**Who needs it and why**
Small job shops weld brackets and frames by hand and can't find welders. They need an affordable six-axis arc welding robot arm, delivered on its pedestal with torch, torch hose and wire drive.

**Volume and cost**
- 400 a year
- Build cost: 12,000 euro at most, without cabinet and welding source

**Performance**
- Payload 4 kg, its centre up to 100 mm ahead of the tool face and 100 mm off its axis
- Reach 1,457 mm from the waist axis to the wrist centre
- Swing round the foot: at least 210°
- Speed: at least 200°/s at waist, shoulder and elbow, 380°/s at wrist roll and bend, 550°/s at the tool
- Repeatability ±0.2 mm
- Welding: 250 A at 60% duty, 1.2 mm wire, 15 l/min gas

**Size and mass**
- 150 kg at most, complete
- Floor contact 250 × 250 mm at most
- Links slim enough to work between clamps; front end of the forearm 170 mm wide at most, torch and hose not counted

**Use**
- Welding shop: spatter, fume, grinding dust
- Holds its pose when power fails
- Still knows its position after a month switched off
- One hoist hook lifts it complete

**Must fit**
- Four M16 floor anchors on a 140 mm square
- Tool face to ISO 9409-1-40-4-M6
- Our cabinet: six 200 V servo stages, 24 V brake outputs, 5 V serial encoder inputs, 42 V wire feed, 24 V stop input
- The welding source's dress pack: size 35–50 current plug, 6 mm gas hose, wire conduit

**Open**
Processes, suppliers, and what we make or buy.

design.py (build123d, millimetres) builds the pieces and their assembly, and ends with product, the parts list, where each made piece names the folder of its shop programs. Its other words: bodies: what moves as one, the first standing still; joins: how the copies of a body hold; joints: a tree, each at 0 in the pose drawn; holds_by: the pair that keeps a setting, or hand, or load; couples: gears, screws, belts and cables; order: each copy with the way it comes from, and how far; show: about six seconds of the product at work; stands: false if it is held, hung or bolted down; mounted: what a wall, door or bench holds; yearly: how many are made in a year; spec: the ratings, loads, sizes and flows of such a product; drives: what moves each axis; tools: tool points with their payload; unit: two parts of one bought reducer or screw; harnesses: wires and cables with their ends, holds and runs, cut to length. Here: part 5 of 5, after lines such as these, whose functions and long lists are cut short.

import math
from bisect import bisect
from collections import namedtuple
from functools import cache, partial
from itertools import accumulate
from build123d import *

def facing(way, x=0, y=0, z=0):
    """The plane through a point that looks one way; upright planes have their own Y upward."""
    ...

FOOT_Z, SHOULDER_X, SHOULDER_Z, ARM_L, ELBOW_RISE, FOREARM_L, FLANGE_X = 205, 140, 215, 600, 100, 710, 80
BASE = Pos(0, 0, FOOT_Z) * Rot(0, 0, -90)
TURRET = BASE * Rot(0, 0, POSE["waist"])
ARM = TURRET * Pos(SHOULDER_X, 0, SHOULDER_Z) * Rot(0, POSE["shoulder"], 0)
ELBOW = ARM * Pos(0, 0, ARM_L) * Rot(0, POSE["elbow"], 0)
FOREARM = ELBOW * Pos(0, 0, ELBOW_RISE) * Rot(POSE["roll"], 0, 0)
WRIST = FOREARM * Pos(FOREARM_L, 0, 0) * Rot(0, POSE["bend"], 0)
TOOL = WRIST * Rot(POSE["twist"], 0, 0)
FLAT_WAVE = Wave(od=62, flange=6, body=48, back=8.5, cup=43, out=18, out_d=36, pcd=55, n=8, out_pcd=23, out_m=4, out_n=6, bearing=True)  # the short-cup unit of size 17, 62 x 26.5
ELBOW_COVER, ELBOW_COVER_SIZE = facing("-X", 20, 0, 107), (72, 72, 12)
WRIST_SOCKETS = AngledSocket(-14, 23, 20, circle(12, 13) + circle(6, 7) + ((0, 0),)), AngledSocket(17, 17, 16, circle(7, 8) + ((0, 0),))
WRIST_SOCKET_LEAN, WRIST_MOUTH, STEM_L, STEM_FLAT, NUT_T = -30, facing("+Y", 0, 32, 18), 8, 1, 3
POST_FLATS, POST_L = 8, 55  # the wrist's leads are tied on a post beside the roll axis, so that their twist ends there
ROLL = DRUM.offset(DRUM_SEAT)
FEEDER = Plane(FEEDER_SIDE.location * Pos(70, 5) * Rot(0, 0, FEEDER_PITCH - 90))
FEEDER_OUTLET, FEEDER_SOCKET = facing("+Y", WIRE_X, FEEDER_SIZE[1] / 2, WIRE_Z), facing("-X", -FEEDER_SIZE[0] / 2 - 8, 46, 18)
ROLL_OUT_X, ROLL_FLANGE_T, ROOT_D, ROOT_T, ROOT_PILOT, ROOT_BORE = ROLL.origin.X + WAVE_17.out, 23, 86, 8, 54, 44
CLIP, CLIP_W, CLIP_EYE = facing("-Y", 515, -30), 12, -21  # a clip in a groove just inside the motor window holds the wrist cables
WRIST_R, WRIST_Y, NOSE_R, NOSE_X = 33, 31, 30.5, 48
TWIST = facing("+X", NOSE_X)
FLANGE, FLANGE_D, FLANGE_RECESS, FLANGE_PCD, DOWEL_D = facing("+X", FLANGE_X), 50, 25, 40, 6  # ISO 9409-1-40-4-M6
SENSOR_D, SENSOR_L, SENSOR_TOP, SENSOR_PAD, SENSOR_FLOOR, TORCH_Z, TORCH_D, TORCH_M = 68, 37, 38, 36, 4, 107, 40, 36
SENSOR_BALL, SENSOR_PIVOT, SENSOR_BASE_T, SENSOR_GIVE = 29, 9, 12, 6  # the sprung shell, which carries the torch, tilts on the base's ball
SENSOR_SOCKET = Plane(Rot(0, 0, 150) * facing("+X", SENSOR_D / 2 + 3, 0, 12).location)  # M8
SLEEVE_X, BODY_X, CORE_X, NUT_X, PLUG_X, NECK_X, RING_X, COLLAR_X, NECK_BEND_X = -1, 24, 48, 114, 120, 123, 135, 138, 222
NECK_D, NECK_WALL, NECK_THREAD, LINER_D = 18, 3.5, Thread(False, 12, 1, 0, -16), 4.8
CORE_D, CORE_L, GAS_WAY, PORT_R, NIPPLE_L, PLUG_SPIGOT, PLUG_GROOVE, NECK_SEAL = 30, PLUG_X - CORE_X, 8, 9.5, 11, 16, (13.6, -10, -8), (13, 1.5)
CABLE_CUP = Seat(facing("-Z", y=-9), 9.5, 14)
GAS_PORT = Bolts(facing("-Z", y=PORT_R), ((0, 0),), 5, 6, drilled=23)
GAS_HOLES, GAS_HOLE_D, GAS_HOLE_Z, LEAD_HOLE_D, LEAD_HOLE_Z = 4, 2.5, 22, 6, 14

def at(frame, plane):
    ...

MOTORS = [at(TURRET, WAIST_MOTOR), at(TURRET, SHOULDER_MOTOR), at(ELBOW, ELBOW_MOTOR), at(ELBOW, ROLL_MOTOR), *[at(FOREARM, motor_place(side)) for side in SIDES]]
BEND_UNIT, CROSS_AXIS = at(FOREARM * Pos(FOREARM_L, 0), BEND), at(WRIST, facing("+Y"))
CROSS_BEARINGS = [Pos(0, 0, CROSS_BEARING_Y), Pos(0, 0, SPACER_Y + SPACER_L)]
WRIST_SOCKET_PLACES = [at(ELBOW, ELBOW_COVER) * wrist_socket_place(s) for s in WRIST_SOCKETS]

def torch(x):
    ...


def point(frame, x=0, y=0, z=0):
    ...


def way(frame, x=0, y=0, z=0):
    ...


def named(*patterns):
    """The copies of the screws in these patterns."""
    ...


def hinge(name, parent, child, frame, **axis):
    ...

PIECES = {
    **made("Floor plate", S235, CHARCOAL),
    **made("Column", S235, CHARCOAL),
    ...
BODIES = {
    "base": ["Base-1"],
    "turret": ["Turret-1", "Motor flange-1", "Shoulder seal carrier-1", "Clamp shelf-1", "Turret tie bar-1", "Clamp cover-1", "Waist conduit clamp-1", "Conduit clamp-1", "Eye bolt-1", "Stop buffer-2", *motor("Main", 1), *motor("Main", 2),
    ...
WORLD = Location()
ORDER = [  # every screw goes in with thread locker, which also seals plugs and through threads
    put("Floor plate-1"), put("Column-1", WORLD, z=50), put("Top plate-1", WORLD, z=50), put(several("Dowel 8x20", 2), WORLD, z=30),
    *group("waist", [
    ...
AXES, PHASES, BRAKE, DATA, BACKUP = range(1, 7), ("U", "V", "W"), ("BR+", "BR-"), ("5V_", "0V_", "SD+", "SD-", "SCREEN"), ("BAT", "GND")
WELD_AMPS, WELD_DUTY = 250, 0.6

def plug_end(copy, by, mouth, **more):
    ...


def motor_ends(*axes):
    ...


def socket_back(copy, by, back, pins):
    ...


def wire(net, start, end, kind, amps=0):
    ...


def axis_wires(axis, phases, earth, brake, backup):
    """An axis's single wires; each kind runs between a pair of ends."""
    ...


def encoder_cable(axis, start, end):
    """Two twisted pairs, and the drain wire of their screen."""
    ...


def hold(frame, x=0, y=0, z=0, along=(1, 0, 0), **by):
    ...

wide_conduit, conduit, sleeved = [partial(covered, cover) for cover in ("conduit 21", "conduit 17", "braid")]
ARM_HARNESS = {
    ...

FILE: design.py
    "runs": [
        ["signal", 110, point(BASE, -205, -35, 55), "box"], ["power", 105, point(BASE, -205, 30, 55), "box"], ["battery", 100, point(BASE, -240, -35, 62), "box"],
        ["earth bar", 95, point(BASE, -228, 35, 40), "box"], ["earth", 110, point(BASE, -216, 35, 34), "box"], ["box", 73, "outlet"],
        wide_conduit("outlet", 820, WORLD, [(-20, 385, 160), (30, 425, 85), (130, 395, 110), (180, 285, 250)], "clamp1"),
        sleeved("clamp1", 137, TURRET, [(-138, 45, 118)], "clamp2"), sleeved("clamp1", 106, TURRET, [(-128, -22, 122)], "turret"),
        sleeved("turret", 120, TURRET, [(-118, -128, 128)], "waist motor"), sleeved("waist motor", 101, TURRET, [], "main motors"),
        sleeved("waist motor", 115, TURRET, [(-55, -125, 190)], "motor1"), sleeved("waist motor", 150, TURRET, [(-55, -125, 220)], "encoder1"),
        sleeved("main motors", 130, TURRET, [(20, -126, 238)], "motor2"), sleeved("main motors", 105, TURRET, [], "encoder2"),
        conduit("clamp2", 500, TURRET, [(-45, 130, 124), (35, 157, 124), (108, 153, 142), (126, 142, 218)], "clamp3"),
        conduit("clamp3", 288, ARM, [], "clamp4"),
        conduit("clamp4", 510, ELBOW, [(-20, 140, -35), (-35, 145, 65), (30, 135, 150), (115, 80, 185)], "clamp5"),
        sleeved("clamp5", 115, ELBOW, [(130, -80, 186)], "elbow"), sleeved("elbow", 81, ELBOW, [], "roll motor"),
        sleeved("elbow", 120, ELBOW, [(38, -125, 195)], "motor4"), sleeved("roll motor", 175, ELBOW, [(-45, -82, 192), (-92, -58, 172)], "feeder"),
        sleeved("elbow", 145, ELBOW, [(30, -75, 222)], "wrist signal"), sleeved("elbow", 125, ELBOW, [(30, -84, 202)], "wrist power"),
        sleeved("roll motor", 110, ELBOW, [(-32, -120, 195)], "encoder4"), sleeved("roll motor", 140, ELBOW, [(-48, -60, 182)], "elbow motor"),
        sleeved("elbow motor", 85, ELBOW, [], "motor3"), sleeved("elbow motor", 210, ELBOW, [(-68, -100, 105), (-64, -175, 108)], "encoder3"),
    ],
    "wires": [*[w for axis in AXES[:4] for w in axis_wires(axis, ("power", f"motor{axis}"), ("earth bar", f"motor{axis}"), ("power", f"motor{axis}"), ("battery", f"encoder{axis}"))],
              *[w for axis in AXES[4:] for w in axis_wires(axis, ("power", "wrist power"), ("earth bar", "wrist power"), ("power", "wrist signal"), ("battery", "wrist signal"))],
              wire("PE", "power", "earth bar", "AWG14 green-yellow"), wire("PE0", "earth bar", "earth", "AWG14 green-yellow"),
              wire("SENSE", "battery", "signal", "AWG26 PTFE white", 0.001), wire("GND", "battery", "signal", "AWG26 PTFE violet", 0.001),
              wire("FEED+", "power", "feeder", "AWG20 PTFE red", 3), wire("FEED-", "power", "feeder", "AWG20 PTFE blue", 3),
              wire("HIT1", "signal", "feeder", "AWG24 PTFE brown", 0.02), wire("HIT2", "signal", "feeder", "AWG24 PTFE white", 0.02)],
    "cables": [encoder_cable(axis, "signal", f"encoder{axis}" if axis < 5 else "wrist signal") for axis in AXES],
}
WRIST_HARNESS = {  # its leads are pushed through the cable sleeve while the elbow cover is still off
    "name": "Wrist", "after": named("root")[-1],
    "ends": {**{f"wrist {name}": socket_back(f"Wrist {name} socket-1", "lead", place * Pos(0, 0, -STEM_L), s.pins) for name, place, s in zip(("signal", "power"), WRIST_SOCKET_PLACES, WRIST_SOCKETS)},
             **motor_ends(5, 6)},
    "holds": {"sleeve": hold(ELBOW, ELBOW_COVER.origin.X + POST_L - 6, 0, ELBOW_RISE, tie="Tie post-1", after=named("post")[0]), "clip": hold(at(FOREARM, CLIP), z=CLIP_EYE, by="Cable clip-1", after="@elbow cover")},
    "runs": [["wrist signal", 52, "sleeve"], ["wrist power", 52, "sleeve"], ["sleeve", 453, point(FOREARM, 120), point(FOREARM, 300), "clip"], ["clip", 105, "motor5"], ["clip", 110, "encoder5"],
             ["clip", 140, point(FOREARM, 555, -16, 26), "motor6"], ["clip", 140, point(FOREARM, 555, -26, 26), "encoder6"]],
    "wires": [w for axis in AXES[4:] for w in axis_wires(axis, *[("wrist power", f"motor{axis}")] * 2, ("wrist signal", f"motor{axis}"), ("wrist signal", f"encoder{axis}"))],
    "cables": [encoder_cable(axis, "wrist signal", f"encoder{axis}") for axis in AXES[4:]],
}
ON_CORE = {"after": "Gas nipple-1", "fitted_in_place": True}  # gland, sleeve and body are on the hose when its ends are made
TORCH_HARNESS = {  # the hose lies along the forearm; as the wrist turns, it draws its slack through the guide from the loop behind the elbow
    "name": "Torch hose",
    "ends": {"drive": plug_end("Wire drive-1", "mould", at(at(ELBOW, FEEDER), FEEDER_OUTLET), fitted_in_place=True),  # a central torch connector with a union nut, made up last
             "current": plug_end("Torch core-1", "solder", at(torch(CORE_X), CABLE_CUP.plane) * Pos(2.5, 0), **ON_CORE),
             "gas": plug_end("Gas nipple-1", "fitting", at(torch(CORE_X), GAS_PORT.plane.offset(NIPPLE_L)), **ON_CORE),
             "wire": plug_end("Liner nipple-1", "fitting", at(torch(CORE_X), facing("-Z", z=-NIPPLE_L)), **ON_CORE),
             "sensor": plug_end("Collision sensor-1", "M8 3", at(at(TOOL, FLANGE), SENSOR_SOCKET), exit=way(TOOL, -1, 0.3, 0.5), fitted_in_place=True)},
    "holds": {"sleeve": hold(TOOL, SLEEVE_X - 4, 0, TORCH_Z, by="Hose gland-1")},
    "runs": [wide_conduit("drive", 1430, ELBOW, [(-285, -170, 130), (-320, -215, 210), (-250, -200, 275), (-95, -120, 255), (80, -59, 241), (175, -46, 259), (350, -30, 270), (570, -20, 270)], "sleeve"),
             ["sleeve", 54, "current"], ["sleeve", 44, "gas"], ["sleeve", 42, "wire"],
             sleeved("sleeve", 150, TOOL, [(SLEEVE_X + LEAD_HOLE_Z, -14, TORCH_Z), (SLEEVE_X + LEAD_HOLE_Z, -30, TORCH_Z), (35, -42, 75)], "sensor")],
    "wires": [["WELD", "drive.1", "current.1", "50 mm2 silicone black", round(WELD_AMPS * math.sqrt(WELD_DUTY))],
              ["HIT1", "drive.2", "sensor.1", "AWG24 PTFE brown", 0.02], ["HIT2", "drive.3", "sensor.3", "AWG24 PTFE blue", 0.02]],  # IEC 61076-2-104: a three-pole M8 has the pins 1, 3 and 4
    "cables": [{"kind": "PU hose 6x4 black", "d": 6, "from": "drive", "to": "gas"}, {"kind": f"coiled spring steel liner hose {LINER_D}x2", "d": LINER_D, "from": "drive", "to": "wire"}],
}
product = {
    "name": "Six-axis arc welding robot",
    "yearly": 400,
    "pieces": PIECES,
    "bodies": BODIES,
    "joins": [
        ["Column-1", "Floor plate-1", "weld"], ["Top plate-1", "Column-1", "weld"],  # MAG
        ["Shaft seal-1", "Motor flange-1", "press"], ["Shaft seal-2", "Shoulder seal carrier-1", "press"], ["Shaft seal-3", "Elbow seal carrier-1", "press"],
        ["Shoulder seal carrier-1", "Turret-1", "press"], ["Elbow seal carrier-1", "Elbow housing-1", "press"],
        ["Cable sleeve-1", "Roll flange-1", "press"], ["Stop bush-1", "Stop pin-1", "press"], ["Arm strap-1", "Lower arm-1", "tie"],
        ["Wrist bearing inner ring-1", "Trunnion-1", "press"],
        *[[f"Dowel 8x20-{n}", host, "press"] for n, host in enumerate(("Top plate-1", "Top plate-1", "Lower arm-1"), 1)],
        *[[f"Diamond pin 8x20-{n}", f"Main reducer carrier-{n}", "press"] for n in (1, 2)],
        ["Dowel 3x10-1", "Roll flange-1", "press"], ["Dowel 3x10-2", "Torch core-1", "press"], *[[dowel, "Collision sensor-1", "press"] for dowel in ("Dowel 4x10-1", "Diamond pin 4x10-1")],
        ["Ceramic dowel-1", "Tool flange-1", "press"], ["Ceramic dowel-2", "Torch bracket-1", "press"],
        *[[f"Cross bearing inner ring-{n}", "Cross shaft-1", "press"] for n in (1, 2)],
        *[[f"Twist bearing inner ring-{n}", "Twist shaft-1", "press"] for n in (1, 2)], *[[f"Twist bearing outer ring-{n}", "Wrist body-1", "press"] for n in (1, 2)],
        ["Sensor cap-1", "Collision sensor-1", "press"], ["Sealing cap-1", "Twist reducer output-1", "press"],
        ["Neck plug-1", "Torch neck-1", "solder"],  # silver-brazed by torch, before anything else goes on the neck
    ],
    "joints": [
        hinge("waist", "base", "turret", TURRET, z=1),
        hinge("shoulder", "turret", "lower arm", ARM, y=1),
        hinge("elbow", "lower arm", "elbow housing", ELBOW, y=1),
        hinge("roll", "elbow housing", "forearm", FOREARM * Pos(ROLL_OUT_X, 0), x=1),
        hinge("bend", "forearm", "wrist", WRIST, y=1),
        hinge("twist", "wrist", "tool", TOOL * Pos(NOSE_X + FLAT_WAVE.out, 0), x=1),
        {**hinge("give", "tool", "torch", TOOL * Pos(FLANGE_X + SENSOR_PIVOT, 0), x=1), "type": "ball", "range": dict.fromkeys(("tilt", "lean", "turn"), [-SENSOR_GIVE, SENSOR_GIVE]),
         "holds_by": ["Collision sensor base-1", "Collision sensor-1"]},
        hinge("waist rotor", "turret", "waist rotor", MOTORS[0], z=1),
        hinge("shoulder rotor", "turret", "shoulder rotor", MOTORS[1], z=1),
        hinge("elbow rotor", "elbow housing", "elbow rotor", MOTORS[2], z=1),
        hinge("roll input", "elbow housing", "roll input", at(ELBOW, ROLL), z=1),
        hinge("roll rotor", "elbow housing", "roll rotor", MOTORS[3], z=1),
        hinge("bend input", "forearm", "bend input", BEND_UNIT, z=-1),
        hinge("bend rotor", "forearm", "bend rotor", MOTORS[4], z=1),
        hinge("twist input", "wrist", "twist input", at(WRIST, TWIST), z=1),
        hinge("cross shaft", "wrist", "cross shaft", CROSS_AXIS * CROSS_BEARINGS[0], z=1),
        hinge("twist rotor", "forearm", "twist rotor", MOTORS[5], z=1),
    ],
    "couples": [
        {"follows": "waist rotor", "drive": "waist", "ratio": 121, "between": ["Main input gear-1", "Main reducer carrier-1"], "unit": True},
        {"follows": "shoulder rotor", "drive": "shoulder", "ratio": 121, "between": ["Main input gear-2", "Main reducer carrier-2"], "unit": True},
        {"follows": "elbow rotor", "drive": "elbow", "ratio": -107, "between": ["Elbow input gear-1", "Elbow reducer carrier-1"], "unit": True},
        {"follows": "roll input", "drive": "roll", "ratio": -80, "between": ["Roll wave generator-1", "Roll reducer output-1"], "unit": True},
        {"follows": "roll rotor", "drive": "roll input", "between": ["Roll motor pulley-1", "Roll pulley-1"], "belt": "Roll belt-1"},
        {"follows": "bend input", "drive": "bend", "ratio": 80, "between": ["Bend wave generator-1", "Bend reducer output-1"], "unit": True},
        {"follows": "bend rotor", "drive": "bend input", "between": ["Wrist pulley-1", "Wrist pulley-3"], "belt": "Bend belt-1"},
        {"follows": "twist input", "drive": "twist", "ratio": -50, "between": ["Twist wave generator-1", "Twist reducer output-1"], "unit": True},
        {"follows": "cross shaft", "drive": "twist input", "ratio": -1, "between": ["Mitre gear-1", "Mitre gear-2"]},
        {"follows": "twist rotor", "drive": "cross shaft", "between": ["Wrist pulley-2", "Wrist pulley-4"], "belt": "Twist belt-1"},  # a turn of the bend axis also turns this rotor once
    ],
    "drives": [
        {"joint": "waist", "by": ["Main motor stator-1", "Main motor rotor-1"], "rated": 390, "peak": 1000, "speed": 230, "brake": True},
        {"joint": "shoulder", "by": ["Main motor stator-2", "Main motor rotor-2"], "rated": 390, "peak": 1000, "speed": 230, "brake": True},
        {"joint": "elbow", "by": ["Elbow motor stator-1", "Elbow motor rotor-1"], "rated": 210, "peak": 600, "speed": 230, "brake": True},
        {"joint": "roll", "by": ["Roll motor stator-1", "Roll motor rotor-1"], "rated": 22, "peak": 43, "speed": 430, "brake": True},
        {"joint": "bend", "by": ["Wrist motor stator-1", "Wrist motor rotor-1"], "rated": 10, "peak": 29, "speed": 430, "brake": True},
        {"joint": "twist", "by": ["Wrist motor stator-2", "Wrist motor rotor-2"], "rated": 7, "peak": 23, "speed": 630, "brake": True, "with": "bend"},
    ],
    "tools": [{"on": "Tool flange-1", "at": point(TOOL, FLANGE_X), "payload_kg": 4}],
    "harnesses": [ARM_HARNESS, WRIST_HARNESS, TORCH_HARNESS],
    "order": ORDER,
    "show": [
        {"move": {"waist": -15, "shoulder": -1, "elbow": 34, "roll": 14, "bend": 13, "twist": -30}, "seconds": 1},
        {"move": {"waist": -15, "shoulder": 0, "elbow": 43, "roll": 14, "bend": 2, "twist": -30}, "seconds": 0.4},
        {"move": {"waist": -15, "shoulder": 23, "elbow": 27, "roll": 14, "bend": -5, "twist": -30}, "seconds": 0.6, "steady": True},
        {"move": {"waist": -15, "shoulder": 42, "elbow": 7, "roll": 14, "bend": -5, "twist": -30}, "seconds": 0.6, "steady": True},
        {"move": {"waist": 106, "shoulder": 42, "elbow": 7, "roll": -26, "bend": -5, "twist": 30}, "seconds": 2.2, "steady": True},
        {"move": {"waist": 106, "shoulder": 30, "elbow": -8, "roll": -26, "bend": 35, "twist": 30}, "seconds": 0.5},
        {"move": {"waist": 0, "shoulder": 0, "elbow": 0, "roll": 0, "bend": 0, "twist": 0}, "seconds": 1.2},
    ],
    "stands": False,
    "mounted": ["Floor plate-1"],
    "spec": {"grams": 133000},
}
